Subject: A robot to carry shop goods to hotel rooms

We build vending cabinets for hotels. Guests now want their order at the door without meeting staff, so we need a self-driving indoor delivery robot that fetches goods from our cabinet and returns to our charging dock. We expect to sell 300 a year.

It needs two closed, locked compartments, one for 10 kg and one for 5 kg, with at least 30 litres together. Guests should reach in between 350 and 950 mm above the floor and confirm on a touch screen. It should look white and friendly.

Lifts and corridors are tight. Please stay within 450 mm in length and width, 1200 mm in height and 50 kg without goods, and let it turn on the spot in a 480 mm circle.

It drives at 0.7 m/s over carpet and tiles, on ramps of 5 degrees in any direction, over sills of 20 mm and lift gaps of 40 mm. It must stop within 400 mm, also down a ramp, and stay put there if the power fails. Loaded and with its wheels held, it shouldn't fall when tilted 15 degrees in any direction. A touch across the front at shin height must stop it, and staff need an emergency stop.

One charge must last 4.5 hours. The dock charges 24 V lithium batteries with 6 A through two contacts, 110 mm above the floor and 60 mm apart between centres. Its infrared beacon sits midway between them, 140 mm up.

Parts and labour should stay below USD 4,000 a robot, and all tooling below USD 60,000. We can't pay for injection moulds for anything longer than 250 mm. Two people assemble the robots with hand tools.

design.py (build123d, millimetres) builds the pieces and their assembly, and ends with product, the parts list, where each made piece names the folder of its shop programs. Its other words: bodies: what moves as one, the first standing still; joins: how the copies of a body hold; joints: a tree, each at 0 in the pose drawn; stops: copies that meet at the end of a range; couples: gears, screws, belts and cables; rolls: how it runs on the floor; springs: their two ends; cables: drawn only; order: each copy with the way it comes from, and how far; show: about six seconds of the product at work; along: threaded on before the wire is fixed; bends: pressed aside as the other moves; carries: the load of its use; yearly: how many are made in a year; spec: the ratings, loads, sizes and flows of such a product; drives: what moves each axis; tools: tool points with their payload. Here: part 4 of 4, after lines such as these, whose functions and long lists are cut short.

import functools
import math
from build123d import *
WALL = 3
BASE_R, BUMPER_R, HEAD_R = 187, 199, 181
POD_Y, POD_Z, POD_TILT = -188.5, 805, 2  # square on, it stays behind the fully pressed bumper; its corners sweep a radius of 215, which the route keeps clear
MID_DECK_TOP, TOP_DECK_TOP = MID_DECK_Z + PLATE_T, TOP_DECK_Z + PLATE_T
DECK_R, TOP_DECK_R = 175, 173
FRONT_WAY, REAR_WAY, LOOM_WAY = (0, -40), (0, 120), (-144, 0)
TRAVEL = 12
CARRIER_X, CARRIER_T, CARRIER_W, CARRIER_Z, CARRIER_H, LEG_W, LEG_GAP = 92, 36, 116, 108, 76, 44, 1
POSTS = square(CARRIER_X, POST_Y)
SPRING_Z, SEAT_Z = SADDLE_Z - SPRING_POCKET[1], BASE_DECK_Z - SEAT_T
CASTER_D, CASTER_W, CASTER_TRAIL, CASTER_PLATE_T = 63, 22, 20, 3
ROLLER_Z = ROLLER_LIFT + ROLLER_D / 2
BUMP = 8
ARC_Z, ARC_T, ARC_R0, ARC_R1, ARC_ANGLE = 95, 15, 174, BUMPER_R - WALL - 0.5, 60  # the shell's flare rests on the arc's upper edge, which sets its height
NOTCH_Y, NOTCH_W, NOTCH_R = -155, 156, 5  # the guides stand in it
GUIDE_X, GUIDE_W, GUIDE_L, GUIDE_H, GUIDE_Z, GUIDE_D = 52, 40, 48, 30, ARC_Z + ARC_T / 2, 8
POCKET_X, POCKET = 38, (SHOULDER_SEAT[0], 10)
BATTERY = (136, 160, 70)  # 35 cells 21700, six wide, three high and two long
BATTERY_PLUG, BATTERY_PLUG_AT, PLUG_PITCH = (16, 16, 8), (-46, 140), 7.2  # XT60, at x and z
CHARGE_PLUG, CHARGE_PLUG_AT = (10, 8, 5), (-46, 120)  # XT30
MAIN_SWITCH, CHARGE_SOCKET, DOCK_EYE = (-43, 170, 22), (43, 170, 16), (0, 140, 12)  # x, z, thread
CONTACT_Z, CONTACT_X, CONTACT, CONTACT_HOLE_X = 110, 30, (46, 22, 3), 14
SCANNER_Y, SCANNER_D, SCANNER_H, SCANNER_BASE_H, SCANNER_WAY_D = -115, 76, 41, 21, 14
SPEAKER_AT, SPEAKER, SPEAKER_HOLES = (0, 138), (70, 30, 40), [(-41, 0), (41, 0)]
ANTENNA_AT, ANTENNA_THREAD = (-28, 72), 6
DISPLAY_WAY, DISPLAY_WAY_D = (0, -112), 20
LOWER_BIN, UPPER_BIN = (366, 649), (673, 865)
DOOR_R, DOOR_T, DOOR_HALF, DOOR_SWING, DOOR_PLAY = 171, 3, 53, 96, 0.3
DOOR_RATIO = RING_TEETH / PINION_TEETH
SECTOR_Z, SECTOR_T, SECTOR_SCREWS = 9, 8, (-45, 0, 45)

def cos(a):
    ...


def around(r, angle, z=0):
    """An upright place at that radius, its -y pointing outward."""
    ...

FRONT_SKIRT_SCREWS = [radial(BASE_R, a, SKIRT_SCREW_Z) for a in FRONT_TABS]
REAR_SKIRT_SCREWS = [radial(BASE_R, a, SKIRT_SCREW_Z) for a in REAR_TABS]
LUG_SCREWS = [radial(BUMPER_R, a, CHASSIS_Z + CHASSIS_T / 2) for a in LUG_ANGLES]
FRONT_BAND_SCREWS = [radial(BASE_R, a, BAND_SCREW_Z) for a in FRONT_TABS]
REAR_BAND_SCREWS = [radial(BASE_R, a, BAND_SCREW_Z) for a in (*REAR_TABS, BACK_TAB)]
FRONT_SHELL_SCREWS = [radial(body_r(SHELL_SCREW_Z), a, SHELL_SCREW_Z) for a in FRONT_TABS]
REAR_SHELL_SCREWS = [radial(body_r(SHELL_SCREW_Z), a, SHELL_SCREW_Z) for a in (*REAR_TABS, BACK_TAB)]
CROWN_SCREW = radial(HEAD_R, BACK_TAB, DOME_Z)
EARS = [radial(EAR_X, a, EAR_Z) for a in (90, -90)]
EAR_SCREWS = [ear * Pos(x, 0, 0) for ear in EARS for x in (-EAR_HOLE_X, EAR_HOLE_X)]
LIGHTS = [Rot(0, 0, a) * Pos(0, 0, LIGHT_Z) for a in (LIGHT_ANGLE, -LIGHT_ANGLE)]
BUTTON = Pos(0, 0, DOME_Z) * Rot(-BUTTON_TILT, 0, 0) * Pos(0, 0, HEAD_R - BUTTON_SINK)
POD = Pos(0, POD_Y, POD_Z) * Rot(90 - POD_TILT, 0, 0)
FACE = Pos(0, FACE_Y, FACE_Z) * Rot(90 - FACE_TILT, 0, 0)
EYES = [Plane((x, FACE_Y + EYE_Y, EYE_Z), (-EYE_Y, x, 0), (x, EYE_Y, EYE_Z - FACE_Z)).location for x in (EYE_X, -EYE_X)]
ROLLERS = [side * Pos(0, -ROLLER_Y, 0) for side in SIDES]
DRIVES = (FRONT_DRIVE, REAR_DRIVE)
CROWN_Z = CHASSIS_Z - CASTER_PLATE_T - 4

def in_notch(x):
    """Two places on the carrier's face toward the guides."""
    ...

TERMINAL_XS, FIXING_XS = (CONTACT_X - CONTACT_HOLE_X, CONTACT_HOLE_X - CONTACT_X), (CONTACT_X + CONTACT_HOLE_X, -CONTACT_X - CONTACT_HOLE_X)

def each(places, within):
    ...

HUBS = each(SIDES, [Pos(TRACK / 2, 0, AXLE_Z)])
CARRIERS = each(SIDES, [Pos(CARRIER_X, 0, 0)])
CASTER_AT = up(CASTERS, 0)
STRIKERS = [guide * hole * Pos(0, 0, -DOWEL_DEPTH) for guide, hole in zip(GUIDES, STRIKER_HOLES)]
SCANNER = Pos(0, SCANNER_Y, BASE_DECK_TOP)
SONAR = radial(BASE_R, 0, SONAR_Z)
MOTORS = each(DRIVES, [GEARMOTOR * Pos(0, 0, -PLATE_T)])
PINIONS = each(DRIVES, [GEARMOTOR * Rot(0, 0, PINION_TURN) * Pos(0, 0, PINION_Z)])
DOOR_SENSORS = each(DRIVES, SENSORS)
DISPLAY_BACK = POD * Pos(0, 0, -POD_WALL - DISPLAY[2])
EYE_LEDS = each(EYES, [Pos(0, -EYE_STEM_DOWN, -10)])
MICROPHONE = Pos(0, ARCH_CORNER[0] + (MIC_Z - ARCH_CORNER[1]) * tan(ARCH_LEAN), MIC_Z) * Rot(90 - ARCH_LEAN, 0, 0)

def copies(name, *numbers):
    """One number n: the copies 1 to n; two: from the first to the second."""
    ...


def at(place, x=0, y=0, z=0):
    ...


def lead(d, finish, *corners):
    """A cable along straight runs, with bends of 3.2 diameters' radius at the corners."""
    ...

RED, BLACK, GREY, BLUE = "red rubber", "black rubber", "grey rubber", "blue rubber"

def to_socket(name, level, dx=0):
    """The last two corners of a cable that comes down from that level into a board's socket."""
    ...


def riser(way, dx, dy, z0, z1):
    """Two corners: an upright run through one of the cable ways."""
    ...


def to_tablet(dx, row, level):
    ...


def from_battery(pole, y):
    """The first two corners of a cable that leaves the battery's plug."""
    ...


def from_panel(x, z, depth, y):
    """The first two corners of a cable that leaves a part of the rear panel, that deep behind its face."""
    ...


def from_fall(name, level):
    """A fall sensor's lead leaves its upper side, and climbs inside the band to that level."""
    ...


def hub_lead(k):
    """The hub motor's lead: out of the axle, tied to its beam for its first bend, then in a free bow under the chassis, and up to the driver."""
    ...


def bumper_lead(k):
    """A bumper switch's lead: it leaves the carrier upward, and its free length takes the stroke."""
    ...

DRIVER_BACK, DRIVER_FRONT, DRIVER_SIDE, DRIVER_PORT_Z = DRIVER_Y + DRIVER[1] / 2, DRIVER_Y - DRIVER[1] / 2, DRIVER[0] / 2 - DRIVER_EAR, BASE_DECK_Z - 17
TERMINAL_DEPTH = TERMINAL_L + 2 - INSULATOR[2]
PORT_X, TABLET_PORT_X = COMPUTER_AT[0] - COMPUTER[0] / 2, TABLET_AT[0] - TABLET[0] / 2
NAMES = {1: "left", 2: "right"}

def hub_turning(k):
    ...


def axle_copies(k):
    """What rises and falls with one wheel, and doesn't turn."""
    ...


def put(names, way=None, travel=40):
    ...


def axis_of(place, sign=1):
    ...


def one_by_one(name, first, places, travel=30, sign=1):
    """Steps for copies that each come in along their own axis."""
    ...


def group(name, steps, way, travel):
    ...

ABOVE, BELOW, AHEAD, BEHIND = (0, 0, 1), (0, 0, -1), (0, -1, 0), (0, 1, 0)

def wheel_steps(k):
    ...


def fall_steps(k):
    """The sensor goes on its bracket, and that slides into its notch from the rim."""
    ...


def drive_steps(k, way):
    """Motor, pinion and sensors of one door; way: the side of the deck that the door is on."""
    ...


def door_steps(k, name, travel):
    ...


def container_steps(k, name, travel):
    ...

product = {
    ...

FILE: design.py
    "bodies": {
        "frame": ["Chassis plate-1"],
        **{f"{side} axle": axle_copies(k) for k, side in NAMES.items()},
        **{f"{side} wheel": hub_turning(k) for k, side in NAMES.items()},
        **{f"caster fork {k}": [f"Caster fork-{k}"] for k in range(1, 5)},
        **{f"caster wheel {k}": [f"Caster wheel-{k}"] for k in range(1, 5)},
        **{f"anti-tip wheel {k}": [f"Anti-tip wheel-{k}"] for k in (1, 2)},
        "bumper": ["Bumper carrier-1", "Bumper-1", "Bumper foam-1", *copies("Shell block", 4), *copies("Block screw", 4), *copies("Shoulder screw", 2), *copies("Bumper switch", 2), *copies("Switch lever", 2), *copies("Switch screw", 4)],
        "scanner head": ["Scanner head-1"],
        "front door": ["Front door-1", "Door sector-1", *copies("Sector screw", 3)],
        "rear door": ["Rear door-1", "Door sector-2", *copies("Sector screw", 4, 6)],
        "front pinion": ["Door pinion-1", "Door motor shaft-1", "Set screw-1"],
        "rear pinion": ["Door pinion-2", "Door motor shaft-2", "Set screw-2"],
    },
    "joins": [
        *[[post, "Chassis plate-1", "press"] for post in copies("Guide post", 4)],
        *[[bush, f"Wheel carrier-{1 + k // 2 % 2}", "glue"] for k, bush in enumerate(copies("Guide bush", 8))],
        *[[pad, f"Axle beam-{1 + k // 4}", "glue"] for k, pad in enumerate(copies("Bump pad", 8))],
        *[[foot, deck, "glue"] for name, deck in (("Lower", "Lower deck-1"), ("Upper", "Middle deck-1")) for foot in copies(f"{name} container foot", 4)],
        *[[f"Rebound stop-{k}", f"Guide post-{k}", "press"] for k in range(1, 5)],
        *[[f"Wheel buffer-{k}", f"Wheel carrier-{k}", "press"] for k in (1, 2)],
        *[[pin, "Chassis plate-1", "press"] for pin in copies("Guide dowel", 4)],
        *[join for k in (1, 2) for join in ([f"Striker pin-{k}", f"Bumper guide-{k}", "press"], [f"Bumper buffer-{k}", f"Base pillar-{2 * k - 1}", "press"])],
        *[[block, cover, "glue"] for block, cover in zip(copies("Shell block", 10), ["Bumper-1"] * 4 + ["Front skirt-1"] * 4 + ["Front band-1"] * 2)],
        *[[nut, ("Lower container-1", "Upper container-1")[k // 4], "crimp"] for k, nut in enumerate(copies("Rivet nut", 8))],  # they are upset behind the wall
        *[[pad, "Battery tray-1", "glue"] for pad in copies("Battery pad", 2)],
        ["Bumper foam-1", "Bumper-1", "glue"],
        ["Sonar bezel-1", "Front skirt-1", "glue"], ["Sonar-1", "Sonar bezel-1", "glue"],
        ["Front sill wiper-1", "Body shell-1", "glue"], ["Rear sill wiper-1", "Rear shell-1", "glue"],
        ["Seam strip-1", "Body shell-1", "glue"], ["Seam strip-1", "Hood-1", "glue"], ["Bow tie-1", "Body shell-1", "glue"],
        ["Crown strip-1", "Hood-1", "glue"], *[[strip, cover, "glue"] for name, cover in (("Body strip", "Body shell-1"), ("Hood strip", "Hood-1")) for strip in copies(name, 2)],
        ["Face-1", "Hood-1", "glue"], ["Screen pod-1", "Hood-1", "glue"], ["Microphone-1", "Hood-1", "glue"],
        *[join for k in (1, 2) for join in ([f"Eye-{k}", "Face-1", "glue"], [f"Eye LED-{k}", f"Eye-{k}", "glue"], [f"Light window-{k}", "Front band-1", "glue"], [f"Light strip-{k}", f"Light window-{k}", "glue"])],
    ],
    "joints": [
        *[{"name": f"{side} suspension", "type": "slide", "on": "frame", "moves": f"{side} axle", "at": [*POSTS[2 * k - 2], CARRIER_Z], "axis": [0, 0, 1], "range": [-TRAVEL, TRAVEL]} for k, side in NAMES.items()],
        *[{"name": f"{side} wheel", "type": "hinge", "on": f"{side} axle", "moves": f"{side} wheel", "at": at(HUBS[k - 1]), "axis": [1, 0, 0]} for k, side in NAMES.items()],
        *[{"name": f"caster swivel {k}", "type": "hinge", "on": "frame", "moves": f"caster fork {k}", "at": at(p, z=CROWN_Z), "axis": [0, 0, 1]} for k, p in enumerate(CASTER_AT, 1)],
        *[{"name": f"caster wheel {k}", "type": "hinge", "on": f"caster fork {k}", "moves": f"caster wheel {k}", "at": at(p, 0, CASTER_TRAIL, CASTER_D / 2), "axis": [1, 0, 0]} for k, p in enumerate(CASTER_AT, 1)],
        *[{"name": f"anti-tip wheel {k}", "type": "hinge", "on": "frame", "moves": f"anti-tip wheel {k}", "at": at(p, z=ROLLER_Z), "axis": [1, 0, 0]} for k, p in enumerate(ROLLERS, 1)],
        {"name": "bumper", "type": "slide", "on": "frame", "moves": "bumper", "at": [0, NOTCH_Y, GUIDE_Z], "axis": [0, 1, 0], "range": [0, BUMP]},  # pushed off centre it rocks 3 degrees about the far screw's head
        {"name": "scanner", "type": "hinge", "on": "frame", "moves": "scanner head", "at": at(SCANNER, z=SCANNER_BASE_H), "axis": [0, 0, 1]},
        *[{"name": f"{end} door", "type": "hinge", "on": "frame", "moves": f"{end} door", "at": at(p, z=SECTOR_Z), "axis": axis_of(p), "range": [0, DOOR_SWING]} for end, p in zip(("front", "rear"), DRIVES)],
        *[{"name": f"{end} pinion", "type": "hinge", "on": "frame", "moves": f"{end} pinion", "at": at(p), "axis": axis_of(p)} for end, p in zip(("front", "rear"), PINIONS)],
    ],
    "stops": [
        *[{"joint": f"{side} suspension", "at": -TRAVEL, "between": [f"Wheel carrier-{k}", f"Rebound stop-{2 * k - 1}"]} for k, side in NAMES.items()],
        *[{"joint": f"{side} suspension", "at": TRAVEL, "between": [f"Bump pad-{4 * k}", "Chassis plate-1"]} for k, side in NAMES.items()],
        {"joint": "bumper", "at": 0, "between": ["Shoulder screw-1", "Bumper guide-1"]},
        {"joint": "bumper", "at": BUMP, "between": ["Bumper carrier-1", "Bumper guide-1"]},
    ],
    "couples": [{"follows": f"{end} pinion", "drive": f"{end} door", "ratio": DOOR_RATIO, "between": [f"Door pinion-{k}", f"Door sector-{k}"]} for k, end in ((1, "front"), (2, "rear"))],
    "bends": [
        *[pair for k in (1, 2) for pair in ([f"Switch lever-{k}", f"Striker pin-{k}"], [f"Bumper buffer-{k}", "Bumper carrier-1"], [f"Wheel buffer-{k}", f"Spring seat-{k}"])],
        ["Lower mouth seal-1", "Front door-1"], ["Front sill wiper-1", "Front door-1"], ["Upper mouth seal-1", "Rear door-1"], ["Rear sill wiper-1", "Rear door-1"],
    ],
    "springs": [
        *[{"copy": f"Wheel spring-{k}", "from": [f"{NAMES[k]} axle", at(p, z=SPRING_Z)], "to": ["frame", at(p, z=SEAT_Z)]} for k, p in enumerate(CARRIERS, 1)],
        *[{"copy": f"Bumper spring-{k}", "from": ["bumper", at(p, z=-POCKET[1])], "to": ["frame", at(p, z=BUMP)]} for k, p in enumerate(in_notch(POCKET_X), 1)],
    ],
    # Sideways the casters keep the body upright, and past 1.17 m/s2 it leans onto one wheel's buffer: it turns at 0.7 m/s2 at most, and on a ramp at 0.2.
    "rolls": {"along": [0, -1, 0], "wheels": [*[[f"{side} wheel", f"Tyre-{k}"] for k, side in NAMES.items()], *[[f"caster wheel {k}", f"Caster wheel-{k}"] for k in range(1, 5)]]},
    "drives": [
        *[{"joint": f"{side} wheel", "by": [f"Hub stator-{k}", f"Hub magnets-{k}"], "rated": 3, "peak": 9, "speed": 580, "brake": True} for k, side in NAMES.items()],  # 0.7 m/s
        *[{"joint": f"{end} door", "by": [f"Door motor-{k}", f"Door motor shaft-{k}"], "rated": 2, "peak": 4.8, "speed": 45, "brake": False} for k, end in ((1, "front"), (2, "rear"))],  # 0.3 N m x 8 x 0.85; the worm holds the door
        {"joint": "scanner", "by": ["Scanner base-1", "Scanner head-1"], "rated": 0.005, "peak": 0.015, "speed": 3600, "brake": False},  # torques estimated
    ],
    "tools": [{"on": "Lower container-1", "at": [0, 0, LOWER_BIN[0] + WALL], "payload_kg": 10}, {"on": "Upper container-1", "at": [0, 0, UPPER_BIN[0] + WALL], "payload_kg": 5}],

    # Rails. Battery 24 V 24 Ah (29.4 V full) > main switch > power board, 40 A blade fuse. From there:
    #   24 V switched, 10 A (30 peak): through the motor relay to the servo driver (4 mm2 pair) and, by a 3 A fuse, to the two door bridges and the brakes;
    #   24 V, 3 A fuse: relay coil; 12 V converter (1.7 A, 2.3 at most, of 3) for navigation computer and Android board;
    #     base board (0.3 A), for the light strips and its own 5 V (sensors) and 3.3 V.
    # Stop button: its lead comes down the loom to the power board. One break contact opens the servo driver's stop input, by two cores of the "brake" lead, and the wheels brake on their ramp;
    #   the other tells the base board, which backs a closing door off at once, and opens the relay's coil, whose capacitor lets it drop 0.8 to 1.5 s later.
    # Hub brakes (2 x 0.3 A): "brake" socket > the servo driver's two brake outputs > the hub leads. Their springs close them when the motor relay drops or power fails.
    # Charging, 6 A: dock contacts and socket, each by its own Schottky diode, which keeps it dead > 10 A fuse > the battery's charging plug, ahead of the main switch.
    #   Its return has copper of its own and meets ground only inside the pack, whose protection can therefore end a charge.
    #   The base board reads both inputs through optocouplers: it ends docking on the one, and doesn't drive while the other is live.
    # Hub motors (5 A, 15 peak) and their encoders: servo driver, by one lead through each axle; it obeys the base board over CAN.
    # Door motors (0.15 A): DRV8870 bridges on the base board, one pair each, limited to 0.36 A, which is 28 N at the door's edge.
    #   The controller reads each bridge's shunt, and opens a door again when its current rises on the way.
    # Door sensors (4), fall sensors (5), bumper switches (2), sonar, dock receiver: base board inputs, one lead each. A broken bumper lead reads as a collision.
    # Scanner: navigation computer, which talks to the base board (serial) and to the Android board (Ethernet).
    # Display, speaker, microphone, eyes and antenna: Android board. There are no fans.
    # On the power board and the base board each kind of lead has a plug of its own series or pin count; plugs that are alike have the same pin-out.
    # The rear panel's leads lie in loops, so that it comes out and is unplugged when the battery is changed.
    # A lead of several cores is drawn as one, without its plug and its ties to the pillars
    "cables": [
        hub_lead(1), hub_lead(2),
        lead(4.5, RED, *from_battery(-1, 112), (-98, 112, 140), (-98, 123, 170), *from_panel(MAIN_SWITCH[0] - 5, MAIN_SWITCH[1], 24, 123)[::-1]),
        lead(4.5, RED, *from_panel(MAIN_SWITCH[0] + 5, MAIN_SWITCH[1], 24, 122), (-45, 126, 120), *riser(REAR_WAY, -13, 6, 120, 316), *to_socket("battery", 316, 3.6)),
        lead(4.5, BLACK, *from_battery(1, 117), *riser(REAR_WAY, -10, -3, BATTERY_PLUG_AT[1], 308), *to_socket("battery", 308, -3.6)),
        lead(4, RED, (CHARGE_PLUG_AT[0], BATTERY[1] / 2 + CHARGE_PLUG[1], CHARGE_PLUG_AT[1]), (CHARGE_PLUG_AT[0], 109, CHARGE_PLUG_AT[1]), *riser(REAR_WAY, -12, -11, CHARGE_PLUG_AT[1], 300), (-12, 56, 316), *to_socket("pack", 316)),
        lead(4.5, BLACK, (-3, DRIVER_BACK, DRIVER_PORT_Z), *riser(REAR_WAY, -3, -13, DRIVER_PORT_Z, 308), *to_socket("motors", 308, -3.6)),
        lead(4.5, RED, (4, DRIVER_BACK, DRIVER_PORT_Z), *riser(REAR_WAY, 4, -13, DRIVER_PORT_Z, 308), *to_socket("motors", 308, 3.6)),
        lead(3, GREY, at(BUTTON, z=-34), at(BUTTON, z=-54), *riser(LOOM_WAY, 7, -7, 960, 328), *to_socket("stop", 328)),
        lead(4, BLACK, *from_panel(*CHARGE_SOCKET[:2], 18, 131), (90, 131, 170), (90, 125, 143), *riser(REAR_WAY, 13, 5, 143, 312), *to_socket("socket", 312)),
        lead(2.8, RED, *from_panel(TERMINAL_XS[0], CONTACT_Z, TERMINAL_DEPTH, 139), (80, 139, CONTACT_Z), (80, 117, CONTACT_Z), *riser(REAR_WAY, 15, -3, CONTACT_Z, 300), *to_socket("dock", 300, 2)),
        lead(2.8, BLACK, *from_panel(TERMINAL_XS[1], CONTACT_Z, TERMINAL_DEPTH, 139), (-80, 139, CONTACT_Z), (-80, 119, CONTACT_Z), *riser(REAR_WAY, -3, -1, CONTACT_Z, 316), *to_socket("dock", 316, -2)),
        lead(3, GREY, *from_panel(*DOCK_EYE[:2], 22, 131), (62, 131, 125), (62, 110, 125), *riser(REAR_WAY, 11, -10, 125, 324), (-50, 20, 324), *to_socket("dock eye", 324)),
        lead(2.5, BLACK, (-14, DRIVER_FRONT, DRIVER_PORT_Z), *riser(FRONT_WAY, -14, 4, DRIVER_PORT_Z, 292), *to_socket("brake", 292)),
        lead(3, GREY, *to_socket("sense", 312)[::-1], *to_socket("signals", 312)),
        *[lead(2.5, GREY, *from_fall(name, level), *to_socket(f"{name} fall", level)) for name, level in (("front", 288), ("left", 305), ("right", 288), ("left rear", 311), ("right rear", 294))],
        bumper_lead(1), bumper_lead(2),
        lead(3, GREY, at(SONAR, z=-21), at(SONAR, z=-45), (-5, -100, 176), *riser(FRONT_WAY, -5, -14, 176, 292), *to_socket("sonar", 292)),
        lead(3.5, BLUE, (14, DRIVER_FRONT, DRIVER_PORT_Z), *riser(FRONT_WAY, 14, 4, DRIVER_PORT_Z, 306), *to_socket("can", 306)),
        lead(4, BLACK, at(SCANNER), at(SCANNER, z=-19), *riser(FRONT_WAY, 0, 0, 186, 275), (PORT_X, -42, 275)),
        lead(5, BLACK, *to_socket("base", 312)[::-1], *to_socket("power", 312)),
        lead(3.5, BLACK, *to_socket("computer", 302)[::-1], (52, -22, 302), (52, -22, 273), (PORT_X, -22, 273)),
        lead(3.5, GREY, *to_socket("serial", 298)[::-1], (60, -32, 298), (60, -32, 273), (PORT_X, -32, 273)),
        *[lead(2.5, BLUE, at(p * around(BASE_R - 3.6, -s * 14)), at(p * around(BASE_R - 15, -s * 14)), at(p * around(BASE_R - 15, -s * 14), z=26), *to_socket(f"{side} light", 292)) for p, s, side in zip(LIGHTS, (1, -1), ("left", "right"))],
        lead(3, BLACK, at(MOTORS[0], 0, 62, -13), at(MOTORS[0], 0, 85, -13), (22, -60, 322), (29, -100, 310), *to_socket("front motor", 310)),
        lead(2.5, GREY, at(DOOR_SENSORS[0]), at(DOOR_SENSORS[0], z=-26), *to_socket("front shut", 320)),
        lead(2.5, GREY, at(DOOR_SENSORS[1]), at(DOOR_SENSORS[1], z=-14), (10, -20, 332), *to_socket("front open", 332)),
        lead(4, RED, *to_socket("head", 300)[::-1], *riser(LOOM_WAY, 6, -2, 300, 905), (TABLET_PORT_X, -18, 905)),
        lead(5, BLUE, (PORT_X, -12, 278), (25, -12, 278), (-20, -12, 318), *riser(LOOM_WAY, 3, 6, 318, 907), (TABLET_PORT_X, 2, 907)),
        lead(3, BLACK, *to_socket("rear motor", 300)[::-1], *riser(LOOM_WAY, -7, -3, 300, 930), (-20, 36, 930), (34, 36, 930), at(MOTORS[1], 0, 86, -13), at(MOTORS[1], 0, 62, -13)),
        lead(2.5, GREY, *to_socket("rear shut", 306)[::-1], *riser(LOOM_WAY, -6, 4, 306, 912), at(DOOR_SENSORS[2], z=-27), at(DOOR_SENSORS[2])),
        lead(2.5, GREY, *to_socket("rear open", 312)[::-1], *riser(LOOM_WAY, 0, -8, 312, 916), (-110, -35, 916), (-60, -75, 893.5), (40, -75, 893.5), at(DOOR_SENSORS[3], z=-8.5), at(DOOR_SENSORS[3])),
        lead(1, BLACK, at(DISPLAY_BACK), (0, -172, POD_Z - 1), (0, -172, 875), *riser(DISPLAY_WAY, 0, 0, 875, 925), *to_tablet(10, -1, 925)),  # flat cable
        *[lead(2, GREY, at(p, z=-4), at(p, z=-40), *to_tablet(10 + s * 20, -1, 950)) for p, s in zip(EYE_LEDS, (1, -1))],
        lead(2, GREY, at(MICROPHONE, z=-3), at(MICROPHONE, z=-30), *to_tablet(-20, 1, 980)),
        lead(2.5, BLACK, (0, SPEAKER_AT[1] - SPEAKER[1] / 2, 920), *to_tablet(10, 1, 920)),
        lead(1.5, BLACK, (ANTENNA_AT[0] + 8, ANTENNA_AT[1], 895), (-8, ANTENNA_AT[1], 895), (16, 50, 918), *to_tablet(30, 1, 918)),
    ],
    # All machine screws have a locking patch.
    "order": [
        put("Chassis plate-1"), put(copies("Chassis grommet", 2), ABOVE),
        put(copies("Guide post", 4), ABOVE), put(copies("Rebound stop", 4), ABOVE, 120),
        *[put([f"Caster {part}-{k}" for part in ("plate", "fork", "wheel")], BELOW, 100) for k in range(1, 5)], put(copies("Caster screw", 16), BELOW),
        *[put([f"Anti-tip fork-{k}", f"Anti-tip wheel-{k}"], BELOW, 100) for k in (1, 2)], put(copies("Anti-tip screw", 8), BELOW),
        put("Ballast plate-1", BELOW, 100), put(copies("Ballast screw", 4), BELOW),
        put(copies("Base pillar", 4), ABOVE), put(copies("Base pillar foot screw", 4), BELOW),
        *wheel_steps(1), *wheel_steps(2),
        put(copies("Wheel spring", 2), ABOVE, 60), put(copies("Spring seat", 2), ABOVE),
        put(copies("Bumper buffer", 2), ABOVE, 130), put(copies("Guide dowel", 4), ABOVE),
        *[step for k, p in enumerate(STRIKERS, 1) for step in group(f"{NAMES[k]} guide", [put(f"Bumper guide-{k}"), put(f"Striker pin-{k}", axis_of(p))], ABOVE, 40)], put(copies("Guide screw", 4), ABOVE, 60),
        *group("bumper carrier", [put("Bumper carrier-1"), put(copies("Bumper spring", 2), BEHIND, 60)], AHEAD, 120), put(copies("Shoulder screw", 2), BEHIND, 75),
        *[put([f"Bumper switch-{k}", f"Switch lever-{k}"], ABOVE) for k in (1, 2)], put(copies("Switch screw", 4), ABOVE),
        *group("bumper", [put("Bumper-1"), put("Bumper foam-1", AHEAD), put(copies("Shell block", 4), BEHIND)], AHEAD, 200), put(copies("Block screw", 4), BELOW),
        put("Battery tray-1", ABOVE, 120), put(copies("Battery pad", 2), ABOVE, 120), put("Battery bracket-2", ABOVE, 120), put(copies("Bracket screw", 3, 4), ABOVE),
        put("Battery-1", BEHIND, 250), put("Battery bracket-1", BEHIND, 110), put(copies("Bracket screw", 2), ABOVE),
        *group("base deck", [
            put("Base deck-1"), put(copies("Neck grommet", 2), ABOVE), put(copies("Neck pillar", 4), ABOVE), put(copies("Neck pillar foot screw", 4), BELOW),
            put("Servo driver-1", BELOW), put(copies("Driver screw", 4), BELOW),
            put(["Scanner base-1", "Scanner head-1"], ABOVE), put(copies("Cover spacer", 6) + copies("Cover post", 2), ABOVE), put(copies("Scanner screw", 4) + copies("Cover post screw", 2), BELOW)], ABOVE, 60),
        put(copies("Base pillar top screw", 4) + copies("Guide post top screw", 4), ABOVE),
        *group("rear panel", [
            put("Rear panel-1"), put(["Main switch-1", "Charge socket-1", "Dock receiver-1"], BEHIND, 50), put(["Ring nut M22-2", "Ring nut M16-1", "Ring nut M12-1"], AHEAD, 50),
            *group("contacts", [put("Contact block-1"), put(copies("Charging contact", 2), BEHIND), put(copies("Terminal post", 2), AHEAD, 45), put(copies("Contact screw", 4), BEHIND)], BEHIND, 40),
            put(copies("Contact block screw", 2) + copies("Terminal screw", 2), AHEAD)], BEHIND, 80),
        put(copies("Panel foot screw", 2) + copies("Panel top screw", 2), BEHIND),
        put("Neck-1", ABOVE, 60), put(["Front deck cover-1", "Rear deck cover-1"], ABOVE), put(copies("Cover screw", 8), ABOVE),
        *group("body floor", [put("Body floor-1"), put(copies("Neck grommet", 3, 4), ABOVE), put(copies("Bay pillar", 4), ABOVE), put(copies("Bay pillar foot screw", 4), BELOW)], ABOVE, 40),
        put(copies("Neck pillar top screw", 4), ABOVE), *[step for k in range(1, 6) for step in fall_steps(k)], put(copies("Sensor bracket screw", 10), ABOVE),
        put(copies("Board spacer", 8), ABOVE), put(["Power board-1", "Base board-1", "Navigation computer-1"], ABOVE, 100), put(copies("Board screw", 8) + copies("Computer screw", 4), ABOVE),
        *group("front skirt", [put("Front skirt-1"), put("Sonar bezel-1", AHEAD), put("Sonar-1", BEHIND), put(copies("Shell block", 5, 8), BEHIND)], AHEAD, 200),
        put("Rear skirt-1", BEHIND, 200), *one_by_one("Skirt screw", 1, FRONT_SKIRT_SCREWS + REAR_SKIRT_SCREWS + LUG_SCREWS),
        *group("front band", [
            put("Front band-1"), *one_by_one("Light window", 1, each(LIGHTS, [Rot(-90, 0, 0)])), *one_by_one("Light strip", 1, each(LIGHTS, [Rot(-90, 0, 0)])), put(copies("Shell block", 9, 10), BEHIND)], AHEAD, 200),
        put("Rear band-1", BEHIND, 200), *one_by_one("Band screw", 1, FRONT_BAND_SCREWS + REAR_BAND_SCREWS),
        *group("lower storey", [
            put("Lower deck-1"), put("Loom grommet-1", ABOVE), put("Door rail-1", ABOVE), put(copies("Rail screw", 8), ABOVE), *drive_steps(1, ABOVE),
            put(copies("Lower container foot", 4), ABOVE), put(copies("Lower pillar", 4), ABOVE), put(copies("Lower pillar foot screw", 4), BELOW)], ABOVE, 40),
        put(copies("Bay pillar top screw", 4), ABOVE), *door_steps(1, "Front door", 320), *container_steps(1, "Lower", 320),
        *group("upper storey", [
            put("Middle deck-1"), put("Loom grommet-2", ABOVE), put("Door rail-2", BELOW), put(copies("Rail screw", 9, 16), BELOW), put("Door rail-3", ABOVE), put(copies("Rail screw", 17, 24), ABOVE),
            put(copies("Upper pillar", 4), ABOVE), put(copies("Upper pillar foot screw", 4), BELOW), put(copies("Upper container foot", 4), ABOVE)], ABOVE, 40),
        put(copies("Lower pillar top screw", 4) + copies("Container screw", 4), ABOVE), *container_steps(2, "Upper", 230), *door_steps(2, "Rear door", 230),
        *group("top deck", [
            put("Top deck-1"), put(["Loom grommet-3", "Display grommet-1"], ABOVE), put("Door rail-4", BELOW), put(copies("Rail screw", 25, 32), BELOW), *drive_steps(2, BELOW),
            put(copies("Board spacer", 9, 12), ABOVE), put(["Android board-1", "Speaker-1", "Antenna-1"], ABOVE), put(copies("Board screw", 9, 12) + copies("Speaker screw", 2), ABOVE), put("Antenna nut-1", BELOW)], ABOVE, 40),
        put(copies("Upper pillar top screw", 4) + copies("Container screw", 5, 8), ABOVE),
        *group("front", [
            put("Body shell-1"), put("Front sill wiper-1", BEHIND, 80), put("Bow tie-1", AHEAD), put("Seam strip-1", BEHIND, 200), put("Hood-1", AHEAD, 200), put("Microphone-1", BEHIND),
            put([*copies("Body strip", 2), *copies("Hood strip", 2), "Crown strip-1"], BEHIND),
            *group("face", [put("Face-1"), *one_by_one("Eye", 1, EYES), *one_by_one("Eye LED", 1, EYES, sign=-1)], axis_of(FACE), 150),
            *group("screen", [put("Screen pod-1"), put("Display-1", axis_of(POD, -1), 70), put("Display plate-1", axis_of(POD, -1), 70), put(copies("Display screw", 4), axis_of(POD, -1))], AHEAD, 70)], AHEAD, 200),
        *group("rear", [put("Rear shell-1"), put("Rear sill wiper-1", AHEAD, 80), put("Stop button-1", axis_of(BUTTON), 50), put("Ring nut M22-1", axis_of(BUTTON, -1), 50)], BEHIND, 200), *one_by_one("Shell screw", 1, [*FRONT_SHELL_SCREWS, *REAR_SHELL_SCREWS, CROWN_SCREW]),
        *one_by_one("Ear", 1, EARS), *one_by_one("Ear screw", 1, EAR_SCREWS),
    ],
    "show": [
        {"move": {"rear door": DOOR_SWING, "scanner": 720}, "seconds": 2.2},
        {"move": {"rear door": 0, "scanner": 1440}, "seconds": 2.2},
        {"move": {"roll": 700, "scanner": 2160}, "seconds": 1.5},
        {"light": True, "move": {"front door": DOOR_SWING, "scanner": 2880}, "seconds": 2.2},
    ],
    "carries": [{"on": ["Lower container-1"], "newtons": 100}, {"on": ["Upper container-1"], "newtons": 50}],
    "spec": {
        "size": [436, 413, 1104], "grams": 47000, "volts": 24, "watts": 89, "run_hours": 4.5,
        "loads": [
            # a collision at full speed, loaded: square on, and glancing
            *[{"on": "Bumper carrier-1", "newtons": round(3500 * cos(a), -1), "way": at(Rot(0, 0, a), y=1), "at": at(around(ARC_R1, a, GUIDE_Z))} for a in (0, 45, 58)],
            {"on": "Stop button-1", "newtons": 200, "way": axis_of(BUTTON, -1), "at": at(BUTTON)},  # a slap
            {"on": "Top deck-1", "newtons": 100, "way": BEHIND, "at": [0, -TOP_DECK_R, TOP_DECK_TOP]},  # more than tips the robot
        ],
    },
}
